**Hand-over after the customer visit: unmanned camera aircraft**

An army survey unit watches long stretches of border and coast. Its small multicopters come home after half an hour. It wants an unarmed, unmanned fixed-wing aircraft that takes off and lands on its own wheels from short grass, and sends back day and thermal pictures. We would build 30 a year.

What they need:

- Two hours in the air at 100 km/h.
- A camera unit of 2.2 kg, mount included. It must turn all round without a stop, look from the horizon to straight down, and slew at 100°/s.
- The camera unit, radios and autopilot draw 46 W on average, from 22.2 V, which is what the unit's field chargers serve.
- Take-off mass of 32 kg at most.
- Assembled: span up to 3.7 m, length up to 2.6 m, height up to 0.85 m.
- Packed for their truck: no piece longer than 1.6 m.
- Gusts and turns to 3.5 g, touchdowns to 3 g.
- At least 90 mm between the grass and anything but the landing gear.
- Tropical sun, which heats the outside 30 K above the structure, and showers.
- The ground crew must be able to stop the propeller and every other drive from outside.

Our shop and suppliers are those of any light-aircraft and model maker: wood and metal machining, sheet work, welding and heat treatment, plastics forming and moulding, printing in several materials, castings, extrusions, rubber, painting and electronics assembly. We have no laminating room.

---

**What two hours and 3.5 g ask for**

I budget 26 kg at take-off. My piece-by-piece estimate comes to 28 kg, so I size everything at 28 kg.

At 100 km/h and a lift-to-drag ratio of about 9, drag is 28 × 9.81 / 9 = 31 N. With a propeller at 60 %, that takes 31 × 27.8 / 0.6 = 1.4 kW. Two hours on batteries would need 2.8 kWh, or 14 kg of cells at 200 Wh/kg, half the aircraft. A small two-stroke at 0.6 kg/kWh burns 1.7 kg, and the tank holds 2.4 kg. Petrol wins.

At 3.5 g each half of the wing lifts 28 × 9.81 × 3.5 / 2 = 481 N.

**Keeping the propeller out of the picture**

With the engine in the nose, a 550 mm propeller on this thrust line reaches down to 107 mm above the ground. The camera's axis is at 199 mm, so it would look ahead through the disc. I put the engine at the back of the pod.

The tail must then get past the propeller. A single boom above the disc would need a pylon some 300 mm tall over the thrust line. Two booms, 800 mm apart, pass the blade tips with about 120 mm to spare and carry a fin each, with the tailplane between them.

The camera ball hangs under the belly with 101 mm of ground clearance, and the propeller has 107 mm, both with no weight on the gear. Standing, the main gear gives about 3 mm and the tyres about 2 mm by estimate, which leaves the ball about 97 mm and the propeller about 100 mm. The nose can rise about 17° before the rudders' feet touch the grass, and the blades are still clear then.

**A wing that fits the truck**

A wing split in the middle gives halves of 1,675 mm, too long for the truck. I split it outside the booms instead. The outer panels are about 1.25 m long, and the centre panel is 1.40 m over its joiners.

Each joiner is a 25 × 25 × 2 tube of 6061 that reaches 250 mm into both panels. It bends hardest at the centre panel's end rib: 340 N × 0.601 m = 204 N m, and 204,000 / 1,308 mm³ = 156 MPa, against about 240 MPa at yield. Plywood doublers beside the ribs pass this into the spar. One screw locks each panel.

The centre spar has two ash caps of 30 × 8, with about 40 mm between their middles. At the wing bolts, 481 N × 0.683 m / 40 mm / 240 mm² = 34 MPa before the wing's own weight relieves it, against some 50 MPa at which ash crushes. The outer caps are spruce, 20 × 8. Four M6 screws hold the wing to the pod. The front pair pulls on ash longerons.

**Skins without laminating**

Plywood won't take the pod's double curve. Vacuum-formed ABS will, and 30 a year suits simple moulds. The pod is two halves, 2.5 mm thick, whose walls lean 2° so that they leave the mould. Wing skins are 1.3 mm.

Such thin skin wrinkles easily, so foam cores support it. The widest flat strip left free on top is 34 mm and buckles at about 12 MPa. Bending and 30 K of sun give about 9 MPa there. That margin is thin, and I want it tested.

**How each family is made**

- Frames, decks, ribs and webs are laser-cut plywood, slotted together so that they locate each other.
- Spar caps and beams are sawn. Control surfaces are sawn cedar.
- Fins, winglets, boom roots, hatches and the ball's shells are sintered PA12, because they combine curved outsides with sockets, bosses and servo beds. Closed ones have holes to let the powder out.
- The housings of the ball bearings are turned aluminium. The engine tray is milled from plate, with a 4 mm floor and rim.

**Booms**

Each boom is a 25 × 1.5 tube of 6061. With 50 N of tail load on each, 50 × 912 / 614 mm³ = 74 MPa, which is easy. The bend is about 24 mm, which is not small. Printed plugs inside keep the cross bolts from crushing the tube and let the leads pass.

**Landing on grass**

The main gear is one bent strip of 7075, 8 mm thick. At 3 g with both main wheels down, each takes 412 N. Light-aircraft rules put the same 412 N on a wheel that touches down alone, but I size the strip for all 3 g on it, 824 N. At the bolt holes, a 6 mm strip would see 824 × 236 / 281 mm³ = 692 MPa and bend, as it yields near 480 MPa. With 8 mm it is 824 × 236 / 499 mm³ = 390 MPa. The two screws on the far side then pull with 194,000 / 80 / 2 = 1.2 kN each, which M6 takes easily. A spot face leaves 6 mm at each axle, so that one shoulder screw fits all three wheels. The strip's edges are filed round by about 0.3 mm, so that no crack starts there; the model shows them square.

The thicker strip weighs 0.2 kg more and gives less than half as far, so the same sink jolts the aircraft harder. With about 5 mm of give standing, 3 g comes at a sink of only 3 × √(9.81 × 0.005) = 0.66 m/s. I must ask the unit what sink to allow for; a faster one needs a softer gear.

The nose leg is a 12 mm rod of 42CrMo4, bowed forward so that it is its own spring. It yields at about 1,330 N (1,330 × 159 / 170 mm³ = 1,250 MPa). With the balance point near x 900 the nose wheel carries 22 %, or 182 N at 3 g.

**Servos against their loads**

| Drive | Needs | Has |
|---|---|---|
| Aileron, 20° at 100 km/h | 473 Pa × 0.614 × 0.07² × 0.3 = 0.43 N m | 0.67 rated, 2 stall |
| Elevator, 25° | about 0.3 N m | 0.73 rated, 2.2 stall |
| Rudder, 25° | less than the elevator | 0.73 rated, 2.2 stall |
| Steering, crabbed touchdown at 3 g | 182 N × 15 mm × 0.55 = 1.5 N m | 2 stall |
| Throttle | about 0.5 N m, estimated | 0.67 rated |

Each servo drives its lever 1:1 through a rod with ball ends and arms of 22 mm.

**The camera ball**

Pan and tilt share one direct-drive module: a frameless motor of 0.1 N m, 0.28 N m at peak, between two sealed bearings. Gearing would add play to the picture. Reaching 120°/s in 0.1 s takes 0.01 kg m² × 21 rad/s² = 0.21 N m in pan. A brass weight balances the lenses, since each millimetre of imbalance costs about 0.01 N m. A slip ring lets pan turn endlessly. The ball hangs on a circlip that carries 2.2 × 9.81 × 3.5 = 76 N.

**Bought units, leads and the stop**

Engine, propeller, tank, servos, cameras, radios and autopilot are bought. The main pack holds 22.2 V × 12 Ah = 266 Wh, against 92 Wh for two hours. Servos and ignition have packs of their own. Ignition takes 2 of its 3 Ah in two hours; the servos may average 2.5 A, which is to be measured.

Leads run through grommets in the spar frame, through the wing ribs and inside the booms, with latching plugs at the transport joints. The two-pole master switch outside cuts the main and servo packs. That also opens the ignition relay, so all ten drives stop. A second switch stops the engine alone.

**Assembly and service**

1. Bond the plywood skeleton, then both pod halves.
2. Fit nose gear, main gear, engine and turret.
3. Fit avionics, tank and packs from above.
4. Bolt on the centre panel, slide in the tail with both booms, then add the outer panels.
5. Close the hatches and fit the propeller last.

Packs and electronics lie under hatches with four screws each. The tank lifts out once the centre panel is off. It sits at x 886, so burning fuel hardly moves the balance.

**Check against the brief**

| Target | Verdict |
|---|---|
| 2 h at 100 km/h | 1.7 kg of 2.4 kg of fuel by estimate; to be flown |
| Camera unit 2.2 kg | missed by estimate: the parts drawn add up to about 2.5 kg, so shells, yoke or ballast must get lighter |
| Endless pan, horizon to straight down | movement met: tilt runs from 25° up to 110° down; clear view at the horizon all round missed |
| 100°/s | 120°/s by calculation; to be tested |
| 46 W at 22.2 V | met, 266 Wh for 92 Wh; the 6.6 V packs for servos and ignition need a charger of their own, still to be put to the unit |
| 32 kg | 26 kg budget, 28 kg estimate; to be weighed |
| 3.7 × 2.6 × 0.85 m | met: 3.35 × 2.31 × 0.745 m |
| Pieces to 1.6 m | met: the pod with its engine is longest, 1.43 m |
| 3.5 g | spar and joiners hold by calculation; glue from doublers to spar to be worked out; load test due |
| 3 g touchdown | bow and nose leg hold by calculation, the bow with all 3 g on one main wheel too; sink to be agreed; drop test due, on one wheel too |
| 90 mm clearance | about 97 mm standing, by estimate; to be measured. Past about 2° nose-up the propeller comes below 90 mm: the gear must grow, unless the unit means standing only |
| Sun and showers | pod walls between frames to be worked out for 30 K; both to be tested |
| Outside stop | met |
| 30 a year | processes suit it; not costed |
| Short grass | take-off run to be worked out, then flown |

Weak spots still open:

- Hatch seals only shed rain, and the belly ports stay open as drains. If spray reaches the boards, they need covers.
- The booms are limber, so tail stiffness and flutter need a sum before release, then a ground test. If they fall short, the tubes must get thicker.
- Steering relies on stall torque in a crabbed landing. It needs a stronger servo, or 6 mm of trail instead of 15.

The worst fault: at the horizon, belly, landing gear and propeller stand in part of the view. A turret that lowers by about 250 mm in flight would look out below the wheels. Its guide, drive and mass have to be worked out, and a way to raise it for landing if the drive fails. The model doesn't have this yet.

design.py (build123d, millimetres) builds the pieces and their assembly, and ends with product, the parts list, where each made piece names the folder of its shop programs. Part 1 of 4:

FILE: design.py
"""Twin-boom pusher camera aircraft. x runs from the nose to the tail, and the left wing points to -y."""
import math
from bisect import bisect
from contextlib import contextmanager
from functools import cache
from itertools import accumulate
from types import SimpleNamespace as Sizes

from build123d import *


ADD, CUT, KEEP = Mode.ADD, Mode.SUBTRACT, Mode.INTERSECT
LEFT, RIGHT = -1, 1
SIDES = (LEFT, RIGHT)

# ---- General
BOND, SEAM = 0.15, 0.09  # glue line; what a formed sheet stands back from each seam
LEAD_IN = 0.3  # chamfer on turned ends and bores
PLY, HEAVY_PLY = 6, 9
CLEAR = {2.2: 2.5, 2.5: 2.9, 2.9: 3.4, 3: 3.4, 4: 4.5, 5: 5.5, 6: 6.6}  # clearance holes
PILOT = {2.2: 1.7, 2.9: 2.3}  # pilot holes of tapping screws
PITCH = {2.5: 0.45, 3: 0.5, 4: 0.7, 5: 0.8, 6: 1, 12: 1}
TEE_NUT = {4: Sizes(barrel=5.5, flange=15, t=1, long=6), 6: Sizes(barrel=8, flange=19, t=1.3, long=7.7)}
DAMPER = Sizes(d=15, h=15, m=4, stud=10, nut=5)
ISOLATOR = Sizes(d=25, h=25, m=6, stud=10, nut=7)

# ---- Pod. Rows: x, half width, belly, top, fullness below and above the middle; the last row is trimmed off
POD = [(0, 4, 331, 339, 2, 2), (4, 16, 318, 353, 2, 2), (15, 32, 303, 370, 2, 2), (45, 55, 285, 399, 2.2, 2.1),
       (100, 78, 271, 431, 2.5, 2.2), (165, 93, 264, 455, 2.8, 2.3), (220, 101, 261, 470, 3, 2.4),
       (320, 108, 259, 486, 3.5, 2.5), (430, 110, 258, 494, 4, 2.6), (560, 110, 258, 497, 4.5, 2.8),
       (750, 110, 258, 494, 5, 3.5), (900, 109, 260, 487, 5.5, 4.5), (1050, 106, 264, 477, 6, 5.5),
       (1166, 102, 268, 470, 6, 6), (1230, 100, 270, 466, 6, 6)]
POD_LENGTH = 1166
POD_WALL = 2.5
POD_DRAFT = 0.035
TRIM_RADIUS = 11
HATCH_SILL, HATCH_ENDS, HATCH_JOINT, HATCH_WALL, HATCH_FLOOR = 425, (130, 720), 440, 2, 5
HATCH_GAP, SEAL_T = 2.8, 4  # the foam is squeezed by 30 % when the screw bosses seat
SADDLE_Z, SADDLE_ENDS, WING_BACK = 454, (771, 1150), 1054.5
# The opening that a hatch lies in, its own joints, and x, y of its screws on each side
HATCHES = {"Nose": Sizes(opening=(*HATCH_ENDS, HATCH_SILL), joints=(0, HATCH_JOINT), screws=[(164, 44), (424, 66)]),
           "Avionics": Sizes(opening=(*HATCH_ENDS, HATCH_SILL), joints=(HATCH_JOINT, POD_LENGTH), screws=[(456, 66), (696, 70)]),
           "Rear": Sizes(opening=(*SADDLE_ENDS, SADDLE_Z), joints=(WING_BACK, POD_LENGTH), screws=[(1072, 81), (1130, 81)])}
GEAR_SEAT, GEAR_NOTCH = 276, (1026, 1098)
ANTENNA = Sizes(x=749, d=22, top=745, collar=32, collar_z=495)
HOOD = Sizes(x=(455, 505), z=(493.5, 503), wide=40, wall=1.5, slot=(472, 497), sill=497.8)  # cooling air leaves the avionics hatch under it
FILLER_AT, SWITCH_AT, VENT_AT = (988, 367), (1075, 323), (882, 66)  # x, z on the left side; x, y under the belly, across from the silencer
MASTER_AT, MASTER = (430, 340), Sizes(case=(29, 19, 20), shoulder=1.5, bush=11, tabs=(19, 10), tab=8)  # on the right side
DRAINS, DRAIN_D = ((738, 9), (1000, 9)), 6  # at both ends of the tank's bay, which is painted fuel-proof
# The hatch seals only shed rain: the ports in the belly stay open, to drain the pod and to let out heat and fuel vapour
PANEL_THREAD, VENT_D, LEG_PORT, TURRET_PORT, PORT_TOP = 12, 6, 24, 164, 280
GASKET_FREE, GASKET = 2, 1.7

# Frames: x of the front face, thickness, top, windows (half width, from z, to z)
FRAMES = {"front": (116, PLY, HATCH_SILL - PLY, [(40, 312, 337), (40, 362, 400)]),
          "nose": (222, PLY, HATCH_SILL - PLY, [(58, 312, 337), (62, 362, 405)]),
          "battery": (470, PLY, HATCH_SILL - PLY, [(84, 334, 407)]),
          "spar": (724, PLY, None, []),  # it walls the tank off from packs and boards
          "gear": (1008, PLY, SADDLE_Z - HEAVY_PLY, [(84, 316, 372), (48, 397, 435)]),
          "firewall": (POD_LENGTH - HEAVY_PLY, HEAVY_PLY, None, [])}
# Decks: the frame (or x) ahead, the frame behind, underside, thickness, y of the tabs
DECKS = {"lower nose": ("front", "nose", 289, HEAVY_PLY, 20), "upper nose": ("front", "nose", 346, PLY, 58),
         "battery": ("nose", "battery", 280, PLY, 50), "turret": ("battery", "spar", 316, PLY, 50),
         "tank": ("spar", "gear", 274, PLY, 42), "gear": ("gear", "firewall", GEAR_SEAT, HEAVY_PLY, 14),
         "throttle": ("gear", "firewall", 382, PLY, 50), "wing": ("spar", "firewall", SADDLE_Z - HEAVY_PLY, HEAVY_PLY, 35),
         "coaming": (FRAMES["front"][0], "spar", HATCH_SILL - PLY, PLY, None)}
TAB = 20
BEAM = (22, 20)  # ash beams under the front wing bolts and over the gear's bolts, mortised through two frames each
END_STOP = Sizes(wide=22, high=28, tab=14, play=0.3)
LEAD_PORT = Sizes(y=72, z=372, d=16)  # in the spar frame; the leads are potted in its grommets
FIREWALL_PORTS = [(20, 408, 20), (-12, 428, 16), (0, 352, 8)]  # y, z, d: throttle rod, ignition leads, fuel

# ---- Wing, in its own frame: x along the chord from the leading edge at the middle
CHORD, TIP_CHORD, TIP_NOSE = 348, 270, 50
THICK, CAMBER = 0.15, 0.04  # NACA 4415
INCIDENCE, TRAILING_EDGE = 3, (1122, 0, 455)
CENTRE_END, PANEL_ROOT, PANEL_TIP = 378, 422, 1500
SKIN = 1.3
FLAP_CHORD, HINGE_Z, HINGE_GAP = 70, 7.5, 0.5
SPAR_X, CENTRE_CAP_W, CAP_W, CAP_H = 116, 30, 20, 8
CENTRE_WEB_T = 12  # its glued edges pass the joiners' couples into the caps
CENTRE_RIBS, PANEL_RIBS = (55, 180, 375), (425, 660, 1480)
RIB_WINDOWS = ((0.14, 0.2, 18), (0.55, 0.66, 16))  # from, to as shares of the chord; height
# Cores of rigid foam (extruded polystyrene) tie the skins together: a skin wrinkles on them at 30 MPa, its widest flat
# free strip (34) buckles at 12 MPa, and 4 g with 30 K of sun gives 10 MPa. From and to along span and chord
CORES = {"Middle": {"span": (-48, 48), "aft": (160, 238)},
         "Centre": {"span": (-42, 42), "nose": (42, 72), "aft": (160, 238)},
         "Root": {"span": (458, 647), "nose": (46, 76), "aft": (160, 236)},
         "Outer": {"span": (664, 1476), "nose": (62, 86), "aft": (160, 230)}}
CENTRE_CORES = (0, 129, 235, 320)  # y of their middles
CORE = Sizes(groove=20, roof=16, bay=112, looms=32)
LEADING_EDGES = {"Centre": Sizes(d=12, root=(7.4, -CENTRE_END, 0), tip=(7.4, CENTRE_END, 0)),  # dowels behind the nose seam
                 "Panel": Sizes(d=10, root=(6.4, PANEL_ROOT + 0.5, 0), tip=(55.6, PANEL_RIBS[-1] + 2, 0))}
JOINER = Sizes(x=146, z=13, side=25, wall=2, r=2, reach=250, screw=26)
JOINER_NOSE = Sizes(long=28, tip=9, spigot=15)  # it finds the far doubler from 8 off centre
JOINER_NUT = Sizes(side=20, high=15)
DOWEL = Sizes(x=24, z=4, d=8, long=40, out=14)
BLOCK, LOCK_BLOCK = 22, 8
WING_BOLTS = [Sizes(x=835, high=495, seat=501), Sizes(x=1026, high=478, seat=484)]
BUSH_D, BUSH_HEAD = 13, 17
BEARER = Sizes(nose=38, flat=(90, 190), seat=12, port=14, relief=6)
SADDLE_WASHER = Sizes(d=25, t=1.5)  # 5 MPa on the plywood with the wing bolts at 2.5 N m
LOOM_X, LOOM_Z, LOOM_SLOT = 198, 10, Sizes(z=5, long=28, high=7)  # the slot is in the rear spar
AILERON_START = 880
AILERON = Sizes(section=[(0.3, 0.6), (0.3, -0.6), (5.5, -10.9), (69.5, -8.2), (69.5, -6.8), (5.5, 10.4)],
                ends=(-307, 307), mitres=(0, 0), hinges=(-240, -80, 80, 240), horn=0)
FIXED_EDGE = [(-0.4, 11.3), (-0.4, -11.1), (69.5, -8.2), (69.5, -6.8), (35, 3)]
INNER_EDGE_START = 106
# Winglet rows: y, z, cant, leading edge, trailing edge, thickness ratio
WINGLET = [(PANEL_TIP, 0, 0, TIP_NOSE, TIP_NOSE + TIP_CHORD, THICK), (1528, 2, 9, 58, 304, 0.14), (1561, 12, 25, 88, 281, 0.13),
           (1593, 32, 41, 125, 261, 0.125), (1623, 64, 54, 163, 251, 0.12), (1652, 115, 65, 209, 257, 0.12), (1673, 169, 70, 244, 273, 0.12)]
FAIRING_END, FAIRING_CHIN, FAIRING_GAP = 812, 9, 0.4
FAIRING_LIP = Sizes(x=792.5, r=225)  # its upper lip ends on this arc, 1.5 thick across the crown; the glue's bead fairs it into the wing
PITOT = Sizes(d=5, out=80, inside=42, barb=10, y=-11, groove=[(60, 10), (120, 30), (168, 30), (204, 14)])

# ---- Booms and tail. Fins and tailplane have their own frames, on the booms' level
BOOM = Sizes(y=400, z=465, d=25, wall=1.5, start=1000, end=2160, bolt=1135, ports=(2108, 2128))
SOCKET_D, SOCKET_BORE, SOCKET_END = 33, 25.3, 1178
BOOM_PLUG = Sizes(wide=9, long=16)
ROOT_SLANT = 45  # a boom root is drawn as it stands in the powder bed
FIN_X, FIN_WALL, FIN_SOCKET, FIN_PAD = 2045, 1.3, 128, 17
FIN = [(-121, 54, 18), (0, 3, 23), (221, 136, 15)]  # z, leading edge, thickness
FIN_HINGE, RUDDER_CHORD, RAKE = 175, 52, 9.6
FIN_SCREWS, FIN_COLLAR = (2074, 2146), Sizes(d=37, long=6.5)
RUDDER = Sizes(section=[(0.3, 0.6), (0.3, -0.6), (3.5, -5.4), (51.5, -0.7), (51.5, 0.7), (3.5, 5.4)],
               ends=(-122.5, 224), mitres=(RAKE, RAKE), hinges=(-104, 45, 190), horn=-82)
TAIL = Sizes(x=2052, chord=153, thick=0.14, fixed=106, middle=45, skin_end=369, spigot=8, spar=8, tube=(13, 8, 1))
TAIL_SPAR = [(-4, -6.2), (4, -5.35), (4, 5.35), (-4, 6.2)]  # bevelled to the skins
TAIL_SPAN = 2 * TAIL.skin_end + 5  # of spar and tube
ELEVATOR = Sizes(section=[(0.3, 0.6), (0.3, -0.6), (4, -6.2), (46.5, -0.7), (46.5, 0.7), (4, 6.2)],
                 ends=(-380, 380), mitres=(0, 0), hinges=(-320, -110, 110, 320), horn=0)
TAIL_KEY = Sizes(x=86, z=3.5, sunk=6)  # a pin off the chord keeps the tailplane from fitting upside down
HINGE_D, HINGE_SHANK, CABLE_PORT, FIN_PORT = 4.7, 16, 13, 11  # the leads bear on the fin's nylon, clear of the boom's edge

# ---- Servos and links. Standard case: 40.4 x 20, holes 49.5 x 10, 25-tooth spline
SERVO = Sizes(long=40.4, wide=20, ears=54.5, ear=2.5, holes=(49.5, 10), hole=3.4, up=10, down=26.7, axis=10.1)
SLIM_SERVO = Sizes(long=35.5, wide=15, ears=49, ear=2, holes=(43, 7), hole=2.5, up=7, down=22, axis=8)
ARM, ARM_TOP, ARM_T, HORN_T, HORN_TONGUE, HORN_SUNK = 22, 7, 4, 3, (8, 26), 2
ROD_END_FEMALE_D = 3  # bore in the ball (H7)
ROD_END_FEMALE_TH = 3  # thread
ROD_END_FEMALE_B = 6  # ball width
ROD_END_FEMALE_C = 4.5  # eye width
ROD_END_FEMALE_HEAD = 12  # eye diameter
ROD_END_FEMALE_BALL = 7.94  # ball diameter
ROD_END_FEMALE_H = 21  # ball's centre to the end of the shank
ROD_END_FEMALE_TL = 10  # thread length
ROD_END_FEMALE_NECK = 6.5  # shank diameter
ROD_END_FEMALE_AF = 7  # hexagon across flats
ROD_END_FEMALE_HEX = 3  # hexagon length
ROD_HELD, ROD_WASHER = 8, 0.5  # thread engaged in a rod end; washer under its ball
RODS = {"aileron": 70, "elevator": 40, "rudder": 60, "steering": 25, "throttle": 90}
BAY = Sizes(slope=3.1, skin=-9.7, cover=1.7, x=-86, z=-22, opening=(60, 56), lid=(68, 84), frame=(78, 98), screws=(52, 70))
TAIL_BAY = Sizes(x=-7.5, z=-2.5, lid=(63, 45), screws=(54, 33), cover=2, room=0.7, lug=7)

# ---- Landing gear
WHEEL_D, TYRE_W, TRACK, MAIN_X, NOSE_X = 100, 30, 552, 1100, 195
BEARINGS = {"608": (8, 22, 7), "6802": (15, 24, 5), "6804": (20, 32, 7), "6805": (25, 37, 7)}
HUB_OUT, HUB_BORE = (-14, (64, -4), (68, 4), (64, 14)), (-14, (54, -10.5), (21.99, -3.5), (18, 3.5), (21.99, 10.5), (54, 14))
HUB_HOLES = Sizes(count=6, d=8, circle=38)
SPACER_OUT, SPACER_BORE = (0, (12, 7)), (0, (8.1, 7))
WHEEL_STACK, AXLE_SHOULDER, AXLE_HOLE = 35, 40, 8.2
BOW = Sizes(t=8, radius=48, angle=47, flat=70, x=1062, root=60, foot=36, bolts=(30, 80), spot=20)  # 390 MPa with 3 g on one wheel

FORK = Sizes(t=3, radius=6, crown=58, root=22, tip=16)
# The leg is the nose gear's spring: tempered to 44 HRC it takes 1330 N and 17 J, a sink of 2.3 m/s. The tyre trails its
# axis by 15, so a crabbed touchdown at 3 g asks 1.5 N m of the servo. The link runs at STEER_LINK to the pod's axis
STEER_X, STEER_LINK, LEG_D, LEG_RADIUS, LEG_TOP = 180, -57, 12, 24, 369
LEG_BOW = [(STEER_X, 247), (28, 224), (47, 167)]  # corners
COLLAR_OUT, COLLAR_BORE, LEG_PLAY = (0, (20, 8)), (0, (12.05, 8)), 0.5
TILLER_H, PIN_D, LEG_BUSH = 16, 4, Sizes(d=14, seat=13.95, long=9, flange=20, t=1)

# ---- Engine
THRUST_Z, PROP_X, PROP_D, PROP_HUB = 382, 1412, 550, 20
BLADE = [(18, 26, 14, 14), (50, 33, 11, 28), (85, 44, 7.5, 30), (125, 48, 5.5, 23), (165, 43, 4.4, 18), (205, 36, 3.4, 15),
         (243, 25, 2.4, 13), (PROP_D / 2, 9, 1.2, 11)]  # r, chord, thickness, twist
PROP_BOLTS, PROP_PILOT = Sizes(count=6, circle=30), 10
WASHER_OUT, WASHER_BORE = (0, (44, 5)), (0, (10.1, 5))
BAND_T, BAND_W = 10, 9
TRAY = Sizes(w=202, h=198, r=40, z=369, deep=19, floor=4, rim=4)
ISOLATOR_PITCH = (136, 124)
ENGINE_X, LUG_T, LUG_SQUARE = 1256, 6, 70  # four M5 on a 70 square
CYLINDER_X, THROTTLE_X, LEVER_TOP = 47, -24, 23  # from the lugs and the crankshaft
EXHAUST = Sizes(y=-40, z=56, screws=40)
SILENCER = Sizes(x=(14, 120), section=[(-48, -108), (-112, -108), (-116, 20), (-84, 72), (-48, 72)])
PILLAR_OUT = (0, (14, ENGINE_X - POD_LENGTH - BAND_T - TRAY.deep))
PILLAR_THREAD, PILLAR_DRILL = 12, 16

# ---- Camera turret, about the ball's centre: x is the line of sight, y the tilt axis
BALL_AT, BALL_R, BALL_WALL, PAN_POSE = (588, 0, 199), 98, 2.5, -16
DRUM_HALF, DRUM_SPLIT, DRUM_HUB = 52, -34, 40
DRUM_GASKET = Sizes(free=1.5, gap=1, stop=7)  # squeezed by a third when the cover's four stops seat
TILT_RANGE, TILT_STOP = (-25, 110), Sizes(r=39, at=-60, over=2, groove=5, deep=3.6)  # a peg in the yoke runs in a groove of the drum
PEG = Sizes(d=4, long=10)
YOKE = Sizes(inner=53, outer=59, disc=74, rim=78.5, web=1.5, neck=44, under=101, top=115, seat=110)
YOKE_HOLES = Sizes(count=6, d=20, circle=106)  # blind, to lighten it
CHEEK_SCREWS = Sizes(count=6, circle=134)
WINDOWS = {"thermal": Sizes(dip=16, d=72, seat=87.5), "daylight": Sizes(dip=-24, d=36, seat=93)}
CAMERAS = {"thermal": Sizes(z=-26, side=44, steps=((50, 66), (66, 97)), long=46), "daylight": Sizes(z=36, side=40, steps=((30, 97),), long=76)}
CAMERA_SCREWS, CAMERA_PLATE_T, PLATE_SCREWS, COVER_SCREWS = 28, 3, (84, 80), (84, 126)
SHAFT_OUT, SHAFT_BORE = (-2, (16, 0), (35, 5), (22.6, 7), (20.01, 13.9), (16.97, 31.5), (15.01, 41.5)), (-2, (8, 41.5))
CIRCLIP = Sizes(z=29, t=1, groove=16.2, wide=1.1, band=2.3, lug=3.8, gap=3.3)  # DIN 471, 17 x 1: the turret hangs on it
HOUSING_OUT, HOUSING_BORE = (5.5, (52, 19), (68, 23), (52, 33)), (5.5, (29, 7), (31.99, 14), (38, 19), (40.05, 33))
CAP_OUT, CAP_BORE = (31.5, (40, 33), (52, 38)), (31.5, (23.99, 36.8), (21.5, 38))
CAP_SHIM = Sizes(bore=21, d=23.9, t=0.3)  # behind the cap's bearing; picked at assembly to leave the shaft up to 0.05 of end room
ROTOR_SPACER_OUT, ROTOR_SPACER_BORE = (14, (22.6, 17)), (14, (17.1, 17))
TRUNNION_OUT, TRUNNION_BORE = (5, (24.98, 12.5), (28, 14), (52, 19), (68, 23)), (5, (18, 23))
CUP_OUT, CUP_BORE = (3, (42, 12)), (3, (34, 5), (36.99, 12))
OUTPUT_CIRCLE, FLANGE_CIRCLE, CAP_CIRCLE, READER_CIRCLE, TAPPED_TURN = 27, 60, 46, 35, 22.5
SLIP_RING = Sizes(d=22, long=42, flange=44.5, t=2.5)  # 24-way capsule, three holes on 35
FLANGE_Z, CAP_TOP, READER_TOP, READER_BORE, LEAD_Z, CAP_THREAD, CAP_DRILL = (19, 23), 38, 45, 10, 29, 6, 8
WEIGHT_OUT, WEIGHT_BORE, WEIGHT_AT = (0, (36, 14)), (0, (CLEAR[4], 14)), (-86, 0, 18)  # balances the lenses about the tilt axis
RING_OUT, RING_BORE = (FLANGE_Z[1], (68, 30)), (FLANGE_Z[1], (26, 30))  # balances the tilt motor about the pan axis
CAMERA_LEADS = Sizes(d=2.5, apart=6)
TURRET_PLATE_T, DAMPER_CIRCLE, YOKE_PORT = 4, 164, 138

# ---- Equipment. Boxes: size, place, turn
AVIONICS = Sizes(x=578, size=(188, 152), t=3, posts=(170, 134), post=80)
SHELF = Sizes(x=438, size=(56, 116), t=3, screws=(40, 104))
BOXES = {"Autopilot": ((76, 52, 22), (619, -30), 0), "Data radio": ((76, 52, 20), (619, 30), 0), "Gimbal controller": ((70, 46, 18), (536, 30), 0),
         "Video transmitter": ((80, 48, 24), (SHELF.x, 0), 90), "Pilot receiver": ((50, 32, 14), (SHELF.x, 26), 0),
         "Satellite receiver": ((44, 44, 14), (SHELF.x, -20), 0), "Ignition box": ((70, 44, 24), (1082, -47), 0)}
BOX_FOOT, BOX_INSET, PLUG_H = 3, 4, 6
BOARD = Sizes(size=(80, 56), t=1.6, holes=(72, 48), at=(536, -30), post=10)
SERVO_BOARD = Sizes(size=(104, 36), t=1.6, holes=(96, 28), x=699, spacer=5, pack=(-30, 11), autopilot=(0, 12), row=-6, pitch=11.5)
LOOMS = {LEFT: ("left aileron", "left rudder", "elevator"), RIGHT: ("right rudder", "right aileron")}
SERVO_OUTLETS = ("steering", "throttle", *LOOMS[LEFT], *LOOMS[RIGHT])
PACKS = {"Main pack": ((165, 64, 66), 0), "Servo pack": ((138, 26, 46), -56), "Ignition pack": ((105, 26, 34), 56)}  # size, y
PACK_X, PACK_STRAPS = 321, {"Main pack": (-56, 56), "Servo pack": (-28, 28), "Ignition pack": (-28, 28)}
TANK, TANK_X, TANK_STRAPS = (222, 108, 156), 886, (-70, 70)  # the tank lies on the balance point
TANK_CAP = Sizes(x=30, d=40, high=5, tubes=10, reach=14)
TANK_ELBOWS = {"feed": (38, 8, 1), "fill": (38, -8, 1), "vent": (20, 0, -1)}  # x, y, and the way it points along x
FUEL_BARB, VENT_INSIDE, VENT_OUTSIDE, VENT_BORE = 3.5, 28, 37, 2
STRAP_W, STRAP_T = 20, 1.5
COUPLER, SERVO_COUPLER = (22, 12, 9), (30, 9, 4.5)  # the small one passes the booms' ports and plugs
LOOM_COUPLERS, HOSE_UNION = {LEFT: (1088, 52), RIGHT: (1060, 52)}, (1118, 52)  # they stand in the throttle shelf, under the rear hatch
SUPPLY_WAY = (1030, -38)
BOARD_PLUGS = {"main": (-24, -21), "gimbal": (-24, 21), "cameras": (-33, -5), "radio": (-8, 22), "video": (4, 22), "autopilot": (5, -22),
               "ignition pack": (23, 22), "ignition": (23, -22)}

WING = Pos(TRAILING_EDGE) * Rot(0, INCIDENCE, 0) * Pos(-CHORD, 0, 0)
SWEEP = math.degrees(math.atan2(CHORD - TIP_NOSE - TIP_CHORD, PANEL_TIP - PANEL_ROOT))
SPAR_END = PANEL_RIBS[-1] + PLY / 2
BOLT_Y = CENTRE_RIBS[0] + (PLY + BLOCK) / 2
DOUBLERS = {name: [(y + way * (PLY + HEAVY_PLY) / 2, y) for y, way in ribs] for name, ribs in (  # y, and y of its rib
    ("Centre", [(CENTRE_RIBS[1], 1), (CENTRE_RIBS[2], -1)]), ("Root", [(PANEL_RIBS[0], 1)]), ("Outer", [(PANEL_RIBS[1], -1)]))}
BEAMS = {"Longeron": Sizes(frames=("spar", "gear"), y=BOLT_Y, z=SADDLE_Z - HEAVY_PLY - BEAM[1] / 2, bolts=[WING_BOLTS[0].x]),
         "Gear beam": Sizes(frames=("gear", "firewall"), y=BOW.bolts[1] / 2, z=GEAR_SEAT + HEAVY_PLY + BEAM[1] / 2,
                            bolts=[BOW.x + way * BOW.bolts[0] / 2 for way in (-1, 1)])}
AILERON_Y = (AILERON_START + PANEL_TIP) / 2
PIN_Z = LEG_TOP - TILLER_H / 2
TRAY_X = POD_LENGTH + BAND_T
X, Y, Z = Vector(1, 0, 0), Vector(0, 1, 0), Vector(0, 0, 1)


# ======== Features that many pieces use; each works on the part being built

def block(x0, x1, y0, y1, z0, z1, mode=ADD, on=Location()):
    with Locations(on * Pos((x0 + x1) / 2, (y0 + y1) / 2, (z0 + z1) / 2)):
        Box(abs(x1 - x0), abs(y1 - y0), abs(z1 - z0), mode=mode)


def boss(d, start, way, long, mode=ADD, on=Location()):
    with Locations(on * at(start, way)):
        Cylinder(d / 2, long, align=(Align.CENTER, Align.CENTER, Align.MIN), mode=mode)


def bore(d, start, way, deep, on=Location()):
    boss(d, start, way, deep, CUT, on)


def pad(corners, plane, amount, radius=0, mode=ADD):
    """A polygon, with rounded corners if asked, extruded from a plane."""
    with BuildSketch(plane) as outline:
        with BuildLine():
            Polyline(*corners, close=True)
        make_face()
        if radius:
            fillet(outline.vertices(), radius)
    extrude(outline.sketch, amount, dir=plane.z_dir, mode=mode)


def oblong(x, y, w, h):
    return [(x - w / 2, y - h / 2), (x + w / 2, y - h / 2), (x + w / 2, y + h / 2), (x - w / 2, y + h / 2)]


def circle_of(count, d, first=0):
    return [(d / 2 * math.cos(a), d / 2 * math.sin(a)) for a in (math.radians(first + 360 * k / count) for k in range(count))]


def spin(profile, mode=ADD):
    """A closed profile of (r, z), revolved about z."""
    with BuildSketch(Plane.XZ) as half:
        with BuildLine():
            Polyline(*profile, close=True)
        make_face()
    revolve(half.sketch, Axis.Z, mode=mode)


def stepped(steps, way):
    """(r, z) along steps (first z, (d, to z), ...), with a lead-in on each free corner; way is 1 outside and -1 in a bore."""
    z, rows, points = steps[0], steps[1:], []
    for k, (d, end) in enumerate(rows):
        free = [not 0 <= j < len(rows) or way * (d - rows[j][0]) > 0 for j in (k - 1, k + 1)]
        points += [(d / 2 - way * LEAD_IN, z), (d / 2, z + LEAD_IN)] if free[0] else [(d / 2, z)]
        points += [(d / 2, end - LEAD_IN), (d / 2 - way * LEAD_IN, end)] if free[1] else [(d / 2, end)]
        z = end
    return points


def turned(outside, inside=None):
    spin(stepped(outside, 1) + (stepped(inside, -1)[::-1] if inside else [(0, outside[-1][1]), (0, outside[0])]))


def barb(d, root, tip):
    """Steps of a hose barb, from the lower of its two ends."""
    ridge = tip + math.copysign(3, root - tip)
    return (d, ridge - 1), (d + 0.8, ridge + 1), (d, max(root, tip))


def hexagon(flats, z0, z1, mode=ADD):
    pad(circle_of(6, flats / math.cos(math.pi / 6)), Plane.XY.offset(z0), z1 - z0, mode=mode)


def mirrored(part, about=Plane.XZ):
    with BuildPart() as other:
        add(part)
        mirror(about=about, mode=Mode.REPLACE)
    return other.part


def at(origin, z=Z, x=None):
    return Location(Plane(origin=origin, x_dir=x, z_dir=z))


def spot(place, *point):
    return (place * Pos(*point)).position


def sided(place, side, even="y"):
    """A place on the right, or its mirror image for a piece that is even about its own y or z."""
    if side == RIGHT:
        return place
    plane = Plane(place)
    origin, x, z = (Vector(v.X, -v.Y, v.Z) for v in (plane.origin, plane.x_dir, plane.z_dir))
    return at(origin, -z if even == "z" else z, x)


# ======== Pod

def pod_rows(wall, count=30):
    """Sections on curves through the POD rows, closer together at the nose, set in by wall."""
    steps = [math.hypot(b[0] - a[0], b[1] - a[1]) for a, b in zip(POD, POD[1:])]
    rates = [[(v - u) / h for u, v in zip(a, b)] for a, b, h in zip(POD, POD[1:], steps)]
    slopes = [rates[0], *([2 * p * q / (p + q) if p * q > 0 else 0 for p, q in zip(a, b)] for a, b in zip(rates, rates[1:])), rates[-1]]
    run = [0, *accumulate(steps)]

    def row(s):
        k = max(0, min(bisect(run, s) - 1, len(steps) - 1))
        h, t = steps[k], (s - run[k]) / steps[k]
        return [(1 + 2 * t) * (1 - t) ** 2 * a + t * (1 - t) ** 2 * h * p + t * t * (3 - 2 * t) * b + t * t * (t - 1) * h * q
                for a, b, p, q in zip(POD[k], POD[k + 1], slopes[k], slopes[k + 1])]

    for i in range(count):
        s = run[-1] * (i / (count - 1)) ** 1.6
        here, a, b = row(s), row(s - 0.5), row(s + 0.5)
        flare = [way * (b[j] - a[j]) / (b[0] - a[0]) for j, way in ((1, 1), (2, -1), (3, 1))]
        back = wall * math.sin(math.atan(flare[0]))
        inset = [wall * math.hypot(1, m) - m * back for m in flare]
        yield here[0] + back, here[1] - inset[0], here[2] + inset[1], here[3] - inset[2], here[4], here[5]


def flank(x, half, belly, top, full_below, full_above, side, spans=14):
    """One side of a section, from the belly's seam to the top's."""
    fine = []
    for k in range(401):
        turn, power = k * math.pi / 400, 2 / (full_below if k < 200 else full_above)
        out = half * math.sin(turn) ** power if 0 < k < 400 else 0
        drop = ((top - belly) / 2 - POD_DRAFT * out) * math.copysign(abs(math.cos(turn)) ** power, math.cos(turn))
        fine.append(Vector(x, side * out, (belly + top) / 2 - drop))
    run = [0, *accumulate((b - a).length for a, b in zip(fine, fine[1:]))]
    spots = [(bisect(run, s) - 1, s) for s in (run[-1] * k / spans for k in range(1, spans))]
    points = [fine[0], *(fine[i] + (fine[i + 1] - fine[i]) * ((s - run[i]) / (run[i + 1] - run[i])) for i, s in spots), fine[-1]]
    ways = [Vector(0, way * side, POD_DRAFT).normalized() * run[-1] / spans for way in (1, -1)]
    return Edge.make_spline(points, ways, parameters=list(range(spans + 1)), scale=False)


@cache
def pod(wall=0):
    return Solid.make_loft([Wire([flank(*row, side) for side in SIDES]) for row in pod_rows(wall)])


def pod_wall(start, way, wall=POD_WALL):
    """Where a ray from inside meets the pod, and the outward normal there."""
    return max(pod(wall).find_intersection_points(Axis(start, way)), key=lambda hit: (hit[0] - Vector(start)).dot(way))


def pod_room(starts, way):
    """How far a plate may reach along way from each of starts, leaving its glue line."""
    hits = [(Vector(start), *pod_wall(start, way)) for start in starts]
    return min((point - start).length + SEAM * way.Y - BOND * abs(normal.dot(way)) for start, point, normal in hits)


def side_fitting(x, z, side=LEFT):
    """The place of a fitting on the pod's side, z outward."""
    point, normal = pod_wall((x, 0, z), Y * side, 0)
    return at(point, normal, Z.cross(normal))


def vent_seat():
    """The place of the tank's vent under the belly, z outward."""
    return at(pod_wall((*VENT_AT, TRAY.z), -Z, 0)[0] - Z * 0.8 + Y * SEAM, -Z)


def notch(x0, x1, sill, way=1, inset=0):
    """Corners of an opening as seen from the side, open upward or downward."""
    return oblong((x0 + x1) / 2, sill + way * (50 + inset), x1 - x0 - 2 * inset, 100)


def pod_openings():
    return [notch(*HATCH_ENDS, HATCH_SILL), notch(*SADDLE_ENDS, SADDLE_Z), notch(*GEAR_NOTCH, GEAR_SEAT + BOND, -1)]


def pod_holes(side):
    """d, start, way, depth."""
    holes = [(LEG_PORT, (STEER_X, 0, 258), Z, 20), (ANTENNA.d + 2, (ANTENNA.x, 0, 498), -Z, 14)]
    if side == RIGHT:
        holes += [(VENT_D + 0.1, (*VENT_AT, 258), Z, 12), *[(DRAIN_D, (x, y, 256), Z, 12) for x, y in DRAINS]]
    places = [side_fitting(*where, side) for where in ((FILLER_AT, SWITCH_AT) if side == LEFT else (MASTER_AT,))]
    return holes + [(PANEL_THREAD + 0.5, spot(place, 0, 0, 1), -Plane(place).z_dir, 6) for place in places]


def pod_half(side):
    with BuildPart() as half:
        add(pod())
        add(pod(POD_WALL), mode=CUT)
        block(-5, POD_LENGTH, -0.01, -200, 0, 600, KEEP)
        for corners in pod_openings():
            pad(corners, Plane.XZ.offset(-150), 300, TRIM_RADIUS, CUT)
        bore(TURRET_PORT, (0, 0, 0), Z, 30, at((BALL_AT[0], 0, PORT_TOP), -Z) * Rot(0, 0, 50))
        if side == RIGHT:
            mirror(about=Plane.XZ, mode=Mode.REPLACE)
        for d, start, way, deep in pod_holes(side):
            bore(d, (0, 0, 0), Z, deep, at(start, way) * Rot(0, 0, 50))
    return half.part


def make_left_pod_half():
    return pod_half(LEFT)


def make_right_pod_half():
    return pod_half(RIGHT)


def hatch_screws(*names):
    return [(x, side * y) for name in names for x, y in HATCHES[name].screws for side in SIDES]


def hatch(name):
    start, end, sill = opening = HATCHES[name].opening
    front, back = HATCHES[name].joints
    x0, x1 = max(start, front), min(end, back)
    with BuildPart() as room:
        add(pod(HATCH_WALL))
        for x, y in hatch_screws(name):
            bore(13, (x, y, sill - 5), Z, 100)
        for x in (x0 + 6, (x0 + x1) / 2, x1 - 6):  # stiffening webs under the crown
            block(x - 1, x + 1, -120, 120, pod_wall((x, 1, 380), Z)[0].Z - 9, 520, CUT)
    with BuildPart() as lid:
        add(pod())
        add(room.part, mode=CUT)
        pad(notch(*opening, inset=HATCH_GAP), Plane.XZ.offset(-150), 300, TRIM_RADIUS - HATCH_GAP, KEEP)
        block(front + HATCH_GAP / 2, back - HATCH_GAP / 2, -150, 150, 0, 600, KEEP)
        for x, y in hatch_screws(name):
            boss(12, (x, y, sill), Z, HATCH_GAP + 1)
            bore(9, (x, y, sill + HATCH_FLOOR), Z, 100)
            bore(CLEAR[4], (x, y, sill), Z, HATCH_FLOOR)
    return lid.part


def make_nose_hatch():
    return hatch("Nose")


def make_avionics_hatch():
    (front, back), (low, high), (start, end) = HOOD.x, HOOD.z, HOOD.slot

    def ceiling(x):
        return x, low + (high - low) * (x - front) / (back - front) - HOOD.wall

    with BuildPart() as lid:
        add(hatch("Avionics"))
        pad([(front, low), (back, low), (back, high)], Plane.XZ.offset(-HOOD.wide / 2), HOOD.wide)
        duct = [(start, low - 4), (end, low - 4), (end, HOOD.sill), (back + 1, HOOD.sill), ceiling(back + 1), ceiling(start)]
        pad(duct, Plane.XZ.offset(HOOD.wall - HOOD.wide / 2), HOOD.wide - 2 * HOOD.wall, mode=CUT)
    return lid.part


def make_rear_hatch():
    return hatch("Rear")


def make_hatch_seal(name, start):
    """Square foam strip at its free thickness: round an opening from start aft, and across the hatch's front joint."""
    opening, joint = HATCHES[name].opening, HATCHES[name].joints[0]
    with BuildPart() as band:
        pad(notch(*opening), Plane.XZ.offset(-150), 300, TRIM_RADIUS)
        pad(notch(*opening, inset=SEAL_T), Plane.XZ.offset(-150), 300, TRIM_RADIUS - SEAL_T, CUT)
        block(joint - SEAL_T / 2, joint + SEAL_T / 2, -150, 150, opening[2], 520)
        block(start, POD_LENGTH, -150, 150, 0, 510, KEEP)
    with BuildPart() as tape:
        add(pod())
        add(pod(SEAL_T), mode=CUT)
        add(band.part, mode=KEEP)
        for x, y in hatch_screws(name):  # trimmed clear of the bosses, which seat on wood
            bore(13.4, (x, y, opening[2] - 1), Z, SEAL_T + 2)
    return tape.part


def frame(name, holes=()):
    """A frame in the flat: its x is the pod's y, and its y the pod's z."""
    x, t, top, windows = FRAMES[name]
    middle = TRAY.z
    rim = [Vector(0, middle) + Vector(c, s) * pod_room([(x, 0, middle), (x + t, 0, middle)], Vector(0, max(c, 0.001), s).normalized())
           for c, s in circle_of(72, 2, -90)[:37]]
    with BuildPart() as plate:
        with BuildSketch():
            with BuildLine():
                Spline(*rim)
                mirror(about=Plane.YZ)
            make_face()
            if top:
                with Locations((0, top + 100)):
                    Rectangle(300, 200, mode=CUT)
            for half, z0, z1 in windows:
                with Locations((0, (z0 + z1) / 2)):
                    RectangleRounded(2 * half, z1 - z0, 12, mode=CUT)
            for ahead, behind, z, thick, tab in DECKS.values():
                if tab and name in (ahead, behind):
                    with Locations(*[(side * tab, z + thick / 2) for side in SIDES]):
                        Rectangle(TAB + 0.2, thick + 0.4, mode=CUT)
            for beam in BEAMS.values():
                if name in beam.frames:
                    with Locations(*[(side * beam.y, beam.z) for side in SIDES]):
                        Rectangle(BEAM[0] + 0.2, BEAM[1] + 0.2, mode=CUT)
            for y, z, d in holes:
                with Locations((y, z)):
                    Circle(d / 2, mode=CUT)
        extrude(amount=t)
    return plate.part


def make_front_frame():
    return frame("front")


def make_nose_frame():
    return frame("nose", [(0, PIN_Z, 10)])  # a punch reaches the tiller's pin here


def make_battery_frame():
    return frame("battery")


def make_spar_frame():
    return frame("spar", [(side * LEAD_PORT.y, LEAD_PORT.z, LEAD_PORT.d) for side in SIDES])


def make_gear_frame():
    return frame("gear")


def make_firewall():
    return frame("firewall", FIREWALL_PORTS + [(y, z, TEE_NUT[6].barrel) for y, z in oblong(0, TRAY.z, *ISOLATOR_PITCH)])


def beam_ends(name):
    ahead, behind = BEAMS[name].frames
    return FRAMES[ahead][0], sum(FRAMES[behind][:2])


def beam_holes(name):
    """d, start, way, depth of the holes for its tee nuts."""
    return [(TEE_NUT[6].barrel, (0, BEAM[1] / 2, x - sum(beam_ends(name)) / 2), -Y, BEAM[1] + 4) for x in BEAMS[name].bolts]


def make_beam(name):
    start, end = beam_ends(name)
    with BuildPart() as beam:
        Box(*BEAM, end - start)
        for hole in beam_holes(name):
            bore(*hole)
    return beam.part


def deck_top(name):
    return DECKS[name][2] + DECKS[name][3]


def deck(name, holes=(), windows=()):
    """A level plate between two frames. holes: (x, y, d); windows: (x, y, length, width, corner radius)."""
    ahead, behind, z, t, tab = DECKS[name]
    x0, x1 = sum(FRAMES[ahead][:2]) if ahead in FRAMES else ahead, FRAMES[behind][0]
    edge = [(x, pod_room([(x, 0, z), (x, 0, z + t)], Y)) for x in (x0 + (x1 - x0) * (k / 14) ** 1.5 for k in range(15))]
    with BuildPart() as plate:
        with BuildSketch():
            with BuildLine():
                Spline(*edge)
                mirror(about=Plane.XZ)
                for x, y in (edge[0], edge[-1]):
                    Line((x, -y), (x, y))
            make_face()
            for end in (ahead, behind):
                if tab and end in FRAMES:
                    with Locations(*[(FRAMES[end][0] + FRAMES[end][1] / 2, side * tab) for side in SIDES]):
                        Rectangle(FRAMES[end][1], TAB)
            for x, y, long, wide, radius in windows:
                with Locations((x, y)):
                    RectangleRounded(long, wide, radius, mode=CUT)
            for x, y, d in holes:
                with Locations((x, y)):
                    Circle(d / 2, mode=CUT)
        extrude(amount=t)
    return plate.part


def link_length(name):
    return RODS[name] + 2 * (ROD_END_FEMALE_H - ROD_HELD)


def servo_holes(size):
    return oblong(size.axis - size.long / 2, 0, *size.holes)


def steering_servo():
    """It stands across the pod, beside the leg."""
    x, y = circle_of(1, 2 * link_length("steering"), STEER_LINK)[0]
    return at((STEER_X + x, y, deck_top("upper nose")), Z, -Y)


def throttle_servo():
    return Pos(ENGINE_X + THROTTLE_X - link_length("throttle"), 0, deck_top("throttle"))


def servo_seat(place, across=False):
    """Pilot holes and window for a standard servo that stands at place."""
    middle, size = spot(place, SERVO.axis - SERVO.long / 2, 0), (SERVO.long + 0.5, SERVO.wide + 0.5)
    return ([(hole.X, hole.Y, PILOT[2.9]) for hole in (spot(place, u, v) for u, v in servo_holes(SERVO))],
            [(middle.X, middle.Y, *(size[::-1] if across else size), 0.5)])


def box_holes(name):
    (long, wide, _), centre, turn = BOXES[name]
    return oblong(*centre, *(side - 2 * BOX_INSET for side in ((wide, long) if turn else (long, wide))))


def box_pilots(*names):
    return [(x, y, PILOT[2.9]) for name in names for x, y in box_holes(name)]


def strap_slots(x, y, wide):
    return [(x, y + side * (wide / 2 + PLY / 2), STRAP_W + 2, PLY, 0.5) for side in SIDES]


def end_stops(name):
    """x, y of the stops on a deck, at both ends of the tank or of each pack."""
    stores = [(TANK_X, 0, TANK)] if name == "tank" else [(PACK_X, y, size) for size, y in PACKS.values()]
    return [(x + way * ((long + PLY) / 2 + END_STOP.play), y + v) for x, y, (long, wide, _) in stores for way in (-1, 1)
            for v in ((-wide / 4, wide / 4) if wide > 2 * END_STOP.wide else (0,))]


def stop_slots(name):
    return [(x, y, PLY + 0.2, END_STOP.tab + 0.4, 0.2) for x, y in end_stops(name)]


def make_end_stop():
    with BuildPart() as stop:
        with BuildSketch() as outline:
            Rectangle(END_STOP.wide, END_STOP.high, align=(Align.CENTER, Align.MIN))
            fillet(outline.vertices().group_by(Axis.Y)[-1], 5)
            Rectangle(END_STOP.tab, PLY, align=(Align.CENTER, Align.MAX))
        extrude(amount=PLY / 2, both=True)
    return stop.part


def make_lower_nose_plate():
    return deck("lower nose", [(STEER_X, 0, LEG_BUSH.seat)])


def make_upper_nose_plate():
    holes, windows = servo_seat(steering_servo(), across=True)
    return deck("upper nose", holes + [(STEER_X, 0, LEG_BUSH.seat)], windows)


def make_battery_deck():
    slots = [slot for name, (size, y) in PACKS.items() for x in PACK_STRAPS[name] for slot in strap_slots(PACK_X + x, y, size[1])]
    return deck("battery", box_pilots("Video transmitter"), slots + stop_slots("battery"))


def make_turret_deck():
    seats = [(BALL_AT[0] + x, y) for x, y in circle_of(4, DAMPER_CIRCLE, 45)] + oblong(AVIONICS.x, 0, *AVIONICS.posts)
    return deck("turret", [(BALL_AT[0], 0, YOKE_PORT)] + [(x, y, CLEAR[4]) for x, y in seats])


def make_tank_deck():
    slots = [slot for x in TANK_STRAPS for slot in strap_slots(TANK_X + x, 0, TANK[1])]
    return deck("tank", [(*VENT_AT, VENT_D + 4)], slots + stop_slots("tank") + [(TANK_X, 0, 90, 70, 15), (748, 0, 20, 120, 8)])


def make_gear_plate():
    return deck("gear", [(x, y, CLEAR[6]) for x, y in oblong(BOW.x, 0, *BOW.bolts)])


def make_throttle_shelf():
    """Fuel hoses come down through its slot, and the ignition's supply up through the hole beside it."""
    holes, windows = servo_seat(throttle_servo())
    windows += [(x, y, COUPLER[2] + 0.2, COUPLER[1] + 0.2, 0.2) for x, y in LOOM_COUPLERS.values()]
    return deck("throttle", holes + box_pilots("Ignition box") + [(*HOSE_UNION, PANEL_THREAD + 0.5), (*SUPPLY_WAY, 12)], windows + [(1046, 0, 44, 34, 10)])


def make_wing_plate():
    """The tank lifts out through its front window; throttle servo, ignition box and the wing's plugs lie under the rear one."""
    nuts = [(bolt.x, side * BOLT_Y, d) for bolt, d in zip(WING_BOLTS, (CLEAR[6], TEE_NUT[6].barrel)) for side in SIDES]
    nuts += [(x, y, TEE_NUT[4].barrel) for x, y in hatch_screws("Rear")]
    return deck("wing", nuts + [(ANTENNA.x, 0, PANEL_THREAD + 0.5)], [(TANK_X + 3, 0, TANK[0] + 12, TANK[1] + 4, 12), (1088, 0, 96, 144, 6)])


def make_coaming():
    """Windows over the steering, the packs, the video transmitter and the avionics tray."""
    holes = [(x, y, TEE_NUT[4].barrel) for x, y in hatch_screws("Nose", "Avionics")] + [(x, y, PILOT[2.9]) for x, y in oblong(SHELF.x, 0, *SHELF.screws)]
    holes += [(x, y, PILOT[2.9]) for x, y in oblong(SERVO_BOARD.x, 0, *SERVO_BOARD.holes[::-1])]
    return deck("coaming", holes, [(176, 0, 88, 60, 4), (201, 0, 38, 126, 4), (PACK_X, 0, 174, 142, 4), (428, 0, 76, 88, 4), (AVIONICS.x, 0, 196, 160, 10)])


def make_wing_fairing():
    with BuildPart() as fairing:
        add(pod())
        pad(notch(SADDLE_ENDS[0], FAIRING_END, SADDLE_Z, inset=FAIRING_GAP), Plane.XZ.offset(-150), 300, TRIM_RADIUS, KEEP)
        add(wing_body(-150, 150, -BOND).moved(WING * Pos(0, 0, -BOND / 2)), mode=CUT)
        block(FAIRING_CHIN, CHORD, -150, 150, -30, 0, CUT, WING)
        with BuildSketch(Plane.XY.offset(WING.position.Z)) as behind_lip:
            with Locations((FAIRING_LIP.x, 0)):
                Rectangle(100, 300)
                Circle(FAIRING_LIP.r, align=(Align.MAX, Align.CENTER), mode=CUT)
        extrude(behind_lip.sketch, 30, mode=CUT)
    return fairing.part


# ======== Wing

def foil(nose, chord, thick, camber, inset=0, upto=0.94, count=20):
    """A four-digit NACA section as (x, z), from below round the nose to above, as far back as upto, set in by inset."""
    def point(u):
        x = u * u
        half = 5 * thick * (0.2969 * abs(u) - 0.126 * x - 0.3516 * x ** 2 + 0.2843 * x ** 3 - 0.1036 * x ** 4) + 0.6 * x ** 4 / chord
        mean = camber * (1 - ((x - 0.4) / (0.4 if x < 0.4 else 0.6)) ** 2)
        return Vector(nose + chord * x, chord * (mean + math.copysign(half, u)))

    points = []
    for k in range(-count, count + 1):
        u = math.sqrt(upto) * k / count
        way = (point(u + 1e-5) - point(u - 1e-5)).normalized()
        points.append((point(u).X + inset * way.Y, point(u).Y - inset * way.X))
    return points


def foil_wire(points):
    return Wire([Edge.make_spline(points, parameters=list(range(len(points)))), Edge.make_line(points[-1], points[0])])


def planform(y, tapered):
    """Leading edge and chord at y."""
    share = (y - PANEL_ROOT) / (PANEL_TIP - PANEL_ROOT) if tapered else 0
    return TIP_NOSE * share, CHORD + (TIP_CHORD - CHORD) * share


def rear_face(y):
    return sum(planform(y, True)) - FLAP_CHORD


def wing_body(y0, y1, inset=0, upto=0.94):
    tapered = y1 > PANEL_ROOT + 50
    return Solid.make_loft([foil_wire([(x, y, z) for x, z in foil(*planform(y, tapered), THICK, CAMBER, inset, upto)]) for y in (y0, y1)], True)


def hinge_frame(y):
    """On the right panel's hinge line: x aft, y up, z inboard."""
    return Pos(rear_face(y), y, HINGE_Z) * Rot(0, 0, SWEEP) * Pos(HINGE_GAP, 0, 0) * Rot(90, 0, 0)


def bay_frame():
    """The hinge frame at the aileron's horn, turned to lie along the lower skin."""
    return hinge_frame(AILERON_Y) * Rot(0, 0, BAY.slope)


def bay_floor():
    """The middle of the servo cover's seat, z outward."""
    return at((BAY.x, BAY.skin, BAY.z), -Y, X)


def bay_window():
    centre = (bay_frame() * bay_floor()).position
    place = Pos(centre.X, centre.Y) * Rot(0, 0, SWEEP)
    return [tuple(spot(place, x, y))[:2] for x, y in oblong(0, 0, BAY.lid[0] + 1, BAY.lid[1] + 1)]


def centre_skin_holes(way):
    """d, start, way, depth; way is 1 for the upper skin."""
    back = WING.inverse()
    plumb = Plane(back).z_dir
    return [((BUSH_HEAD if way > 0 else SADDLE_WASHER.d) + 1, spot(back, bolt.x, side * BOLT_Y, bolt.seat + 7 if way > 0 else SADDLE_Z - 3), plumb * -way, 14)
            for bolt in WING_BOLTS for side in SIDES]


def lock_hole():
    return 9, (JOINER.x, PANEL_ROOT + JOINER.screw, -14), Z, 10


def wing_skin(y0, y1, way):
    """A skin from the chord plane at the nose to the rear spar."""
    add(wing_body(y0, y1))
    add(wing_body(y0 - 1, y1 + 1, SKIN), mode=CUT)
    ends = [(rear_face(y) if y0 > 0 else CHORD - FLAP_CHORD, y) for y in (y0 + SEAM, y1 - SEAM)]
    pad([(-5, y0 + SEAM), *ends, (-5, y1 - SEAM)], Plane.XY.offset(way * SEAM), way * 60, mode=KEEP)


def centre_skin(way):
    with BuildPart() as skin:
        wing_skin(-CENTRE_END, CENTRE_END, way)
        for hole in centre_skin_holes(way):
            bore(*hole)
    return skin.part


def make_upper_centre_skin():
    return centre_skin(1)


def make_lower_centre_skin():
    return centre_skin(-1)


@cache
def make_right_upper_skin():
    with BuildPart() as skin:
        wing_skin(PANEL_ROOT, PANEL_TIP, 1)
    return skin.part


@cache
def make_right_lower_skin():
    with BuildPart() as skin:
        wing_skin(PANEL_ROOT, PANEL_TIP, -1)
        pad(bay_window(), Plane.XY, -20, 6.5, CUT)
        bore(*lock_hole())
    return skin.part


def make_left_upper_skin():
    return mirrored(make_right_upper_skin())


def make_left_lower_skin():
    return mirrored(make_right_lower_skin())


def cap_width(y):
    return CENTRE_CAP_W if y < PANEL_ROOT else CAP_W


def web_thickness(y):
    return CENTRE_WEB_T if y < PANEL_ROOT else PLY


@cache
def cap_seat(y, way):
    """z of the face on which a spar cap meets the web: straight from the panel's root to its tip."""
    def under_skin(station):
        inside = foil(*planform(station, True), THICK, CAMBER, SKIN + 0.04, count=1200)
        return min(way * z for x, z in inside if way * z > 0 and abs(x - SPAR_X) < cap_width(y) / 2 + 0.2)

    share = max(y - PANEL_ROOT, 0) / (SPAR_END - PANEL_ROOT)
    return way * (under_skin(PANEL_ROOT) * (1 - share) + under_skin(SPAR_END) * share - CAP_H)


def rib_windows(y):
    """Centre, length and height of a rib's windows."""
    nose, chord = planform(y, y > PANEL_ROOT)
    for start, end, high in RIB_WINDOWS:
        x, long = nose + chord * (start + end) / 2, chord * (end - start) + high
        x = min(x, SPAR_X - CAP_W - long / 2) if x < SPAR_X else x
        share = (x - nose) / chord
        yield x, chord * CAMBER * (1 - ((share - 0.4) / (0.4 if share < 0.4 else 0.6)) ** 2), long, high * (chord / CHORD) ** 2


def window_sill():
    """z of the floor of the centre panel's rear windows."""
    _, z, _, tall = list(rib_windows(0))[1]
    return z - tall / 2


def root_couplers(side):
    """x of the couplers in a boom root: aileron, rudder and, on the left, elevator."""
    return [LOOM_X + k * (SERVO_COUPLER[1] + 2) for k in range(3 if side == LEFT else 2)]


def leading_edge(y):
    """Diameter of the leading edge's dowel, and x, z of its centre at y."""
    dowel = LEADING_EDGES["Panel" if y > PANEL_ROOT else "Centre"]
    root, tip = Vector(dowel.root), Vector(dowel.tip)
    centre = root + (tip - root) * ((y - root.Y) / (tip.Y - root.Y))
    return dowel.d, centre.X, centre.Z

def rib(y, t=PLY):
    outboard = y + t / 2
    points = foil(*planform(outboard, y > PANEL_ROOT), THICK, CAMBER, SKIN + BOND)
    low, high = cap_seat(y, -1), cap_seat(y, 1)
    dowel, *nose = leading_edge(y)
    with BuildPart() as plate:
        with BuildSketch():
            add(Face(foil_wire(points[::-1])))
            with Locations(tuple(nose)):
                Circle(dowel / 2 + BOND, mode=CUT)
            with Locations((nose[0] + dowel / 4, 0)):
                Rectangle(2 * dowel, 60, align=(Align.MAX, Align.CENTER), mode=CUT)
            for x, z, long, tall in list(rib_windows(y))[1 if y == CENTRE_RIBS[0] else 0:]:  # the saddle rib's nose is solid
                with Locations((x, z)):
                    SlotOverall(long, tall, mode=CUT)
            if abs(y - PANEL_ROOT) < JOINER.reach:
                with Locations((JOINER.x, JOINER.z)):
                    play = 0.4 if y > PANEL_ROOT else 0.2  # it slides in the outer panel
                    Rectangle(JOINER.side + play, JOINER.side + play, mode=CUT)
            if y == PANEL_RIBS[0]:
                with Locations((DOWEL.x, DOWEL.z)):
                    Circle(DOWEL.d / 2 + 0.1, mode=CUT)
        extrude(amount=t / 2, both=True)
        block(rear_face(max(outboard, PANEL_ROOT)) - HEAVY_PLY - 0.02, CHORD, -30, 50, -PLY, PLY, CUT)
        for z0, z1 in ((high - 0.05, 60), (-30, low + 0.05)):  # notches for the caps
            block(SPAR_X - cap_width(y) / 2 - 0.1, SPAR_X + cap_width(y) / 2 + 0.1, z0, z1, -PLY, PLY, CUT)
        block(SPAR_X - web_thickness(y) / 2 - 0.1, SPAR_X + web_thickness(y) / 2 + 0.1, -30, (low + high) / 2, -PLY, PLY, CUT)  # halved over the web
    return plate.part


def make_saddle_rib():
    return rib(CENTRE_RIBS[0])


def make_centre_rib():
    return rib(CENTRE_RIBS[-1])


def make_root_rib():
    return rib(PANEL_RIBS[0])


def make_joiner_rib():
    return rib(PANEL_RIBS[1])


def make_tip_rib():
    return rib(PANEL_RIBS[-1])


def doubler(name):
    """A short thick rib that passes the joiner's load into web and caps."""
    y = DOUBLERS[name][0][0]
    with BuildPart() as plate:
        add(rib(y, HEAVY_PLY))
        block(SPAR_X + web_thickness(y) / 2 + 0.1, JOINER.x + JOINER.side + 3, -30, 60, -PLY, PLY, KEEP)
    return plate.part


def make_centre_doubler():
    return doubler("Centre")


def make_root_doubler():
    return doubler("Root")


def make_outer_doubler():
    return doubler("Outer")


def spar_web(y0, y1, halvings):
    t = web_thickness(y0)
    with BuildPart() as web:
        pad([(y, cap_seat(y, way)) for y, way in ((y0, -1), (y1, -1), (y1, 1), (y0, 1))], Plane.XY.offset(-t / 2), t)
        for y, wide in halvings:
            block(y - wide / 2 - 0.1, y + wide / 2 + 0.1, (cap_seat(y, -1) + cap_seat(y, 1)) / 2, 60, -t, t, CUT)
    return web.part


def make_centre_web():
    return spar_web(-CENTRE_END, CENTRE_END, [(side * y, PLY) for y in CENTRE_RIBS for side in SIDES] + [(side * BOLT_Y, BLOCK) for side in SIDES])


def make_panel_web():
    return spar_web(PANEL_ROOT, SPAR_END, [(y, PLY) for y in PANEL_RIBS])


def bar(w, h, long, hole=0):
    """A sawn length along z, about its middle."""
    with BuildPart() as length:
        Box(w, h, long)
        if hole:
            Hole(hole / 2)
    return length.part


def make_centre_cap():
    return bar(CENTRE_CAP_W, CAP_H, 2 * CENTRE_END)


def make_panel_cap():
    return bar(CAP_W, CAP_H, SPAR_END - PANEL_ROOT - 1)


def rear_spar_edges(y):
    """The lower and upper edge of the rear spar at y, from the hinge line."""
    inside = [z for x, z in foil(*planform(y, True), THICK, CAMBER, SKIN + BOND, count=600) if -HEAVY_PLY < x - rear_face(y) < 0.5]
    return max(z for z in inside if z < HINGE_Z) - HINGE_Z, min(z for z in inside if z > HINGE_Z) - HINGE_Z


def make_centre_rear_spar():
    low, high = rear_spar_edges(PANEL_ROOT)
    with BuildPart() as spar:
        block(-CENTRE_END, CENTRE_END, low, high, -HEAVY_PLY / 2, HEAVY_PLY / 2)
        pad(oblong(0, LOOM_SLOT.z - HINGE_Z, LOOM_SLOT.long, LOOM_SLOT.high), Plane.XY.offset(-HEAVY_PLY / 2), HEAVY_PLY, 2, CUT)
    return spar.part


def make_panel_rear_spar():
    """Its x runs outboard from the aileron's middle."""
    root, tip = PANEL_ROOT + 0.5, PANEL_TIP - 0.5
    with BuildPart() as spar:
        pad([(y - AILERON_Y, rear_spar_edges(y)[k]) for y, k in ((root, 0), (tip, 0), (tip, 1), (root, 1))], Plane.XY.offset(-HEAVY_PLY / 2), HEAVY_PLY)
        with Locations(*[(station, 0) for station in AILERON.hinges]):
            Hole(HINGE_D / 2 + 0.05)
    return spar.part


def bearer_point(x, z):
    """A point of the pod's side view, in the flat of a rib."""
    point = spot(WING.inverse(), x, 0, z)
    return point.X, point.Z


def bearer_holes():
    """d, start, way, depth of the holes for both wing bushes."""
    return [(BUSH_D + 0.1, Vector(bearer_point(bolt.x, bolt.high + 1)), -Y.rotate(Axis.Z, INCIDENCE), 36) for bolt in WING_BOLTS]


def make_wing_bearer():
    """Both bolts of a side go through it. It is halved over the web, between the caps: 23 MPa there at 4 g."""
    low, high, back = cap_seat(0, -1) + 0.05, cap_seat(0, 1) - 0.05, CHORD - FLAP_CHORD - HEAVY_PLY - 0.1
    front, rear = (Vector(bearer_point(bolt.x, bolt.high)) for bolt in WING_BOLTS)

    def level(seat, x):
        return x, seat.Y + (x - seat.X) * math.tan(math.radians(INCIDENCE))

    with BuildPart() as bearer:
        with BuildSketch() as outline:
            Polygon((BEARER.nose, low), (back, low), level(rear, back), level(rear, rear.X - BEARER.seat), (BEARER.flat[1], high),
                    (BEARER.flat[0], high), level(front, front.X + BEARER.seat), level(front, BEARER.nose), align=None)
            fillet(outline.vertices(), 4)
            with Locations((SPAR_X, low)):
                Rectangle(CENTRE_WEB_T + 0.2, high - low, mode=CUT)
            with Locations((SPAR_X, (low + high) / 2 - BEARER.relief / 2)):  # the slot's end lies flat on the web
                SlotCenterToCenter(CENTRE_WEB_T + 0.2, BEARER.relief, mode=CUT)
            with Locations((LOOM_X, LOOM_Z)):
                Circle(BEARER.port / 2, mode=CUT)
        extrude(amount=BLOCK / 2, both=True)
        for hole in bearer_holes():
            bore(*hole)
    return bearer.part


def leading_edge_length(name):
    return round((Vector(LEADING_EDGES[name].tip) - LEADING_EDGES[name].root).length)


def make_leading_edge(name):
    with BuildPart() as dowel:
        boss(LEADING_EDGES[name].d, (0, 0, 0), Z, leading_edge_length(name))
    return dowel.part


def core_notch(bay):
    """y and width of the notch under an aft core, for the aileron's servo or for the looms' way to the rear spar."""
    return {"Outer": (round((bay_frame() * bay_floor()).position.Y), CORE.bay), "Middle": (0, CORE.looms)}.get(bay)


def make_core(bay, part, side=RIGHT):
    y0, y1 = CORES[bay]["span"]
    with BuildPart() as core:
        add(wing_body(y0 - 1, y1 + 1, SKIN + BOND))
        block(*CORES[bay][part], y0, y1, -30, 50, KEEP)
        if part == "aft":
            block(LOOM_X - CORE.groove / 2, LOOM_X + CORE.groove / 2, y0, y1, -30, CORE.roof, CUT)  # the leads' way
            if core_notch(bay):
                y, wide = core_notch(bay)
                block(0, CHORD, y - wide / 2, y + wide / 2, -30, CORE.roof, CUT)
    return core.part if side == RIGHT else mirrored(core.part)


def make_lock_block():
    return bar(BLOCK, BLOCK, LOCK_BLOCK, CLEAR[4])


def bush_steps(bolt):
    return (SADDLE_WASHER.t, (BUSH_D, bolt.high - SADDLE_Z), (BUSH_HEAD, bolt.seat - SADDLE_Z)), (SADDLE_WASHER.t, (CLEAR[6], bolt.seat - SADDLE_Z))


def plain_turned(outside, inside):
    with BuildPart() as ring:
        turned(outside, inside)
    return ring.part


def make_front_wing_bush():
    return plain_turned(*bush_steps(WING_BOLTS[0]))


def make_rear_wing_bush():
    return plain_turned(*bush_steps(WING_BOLTS[1]))
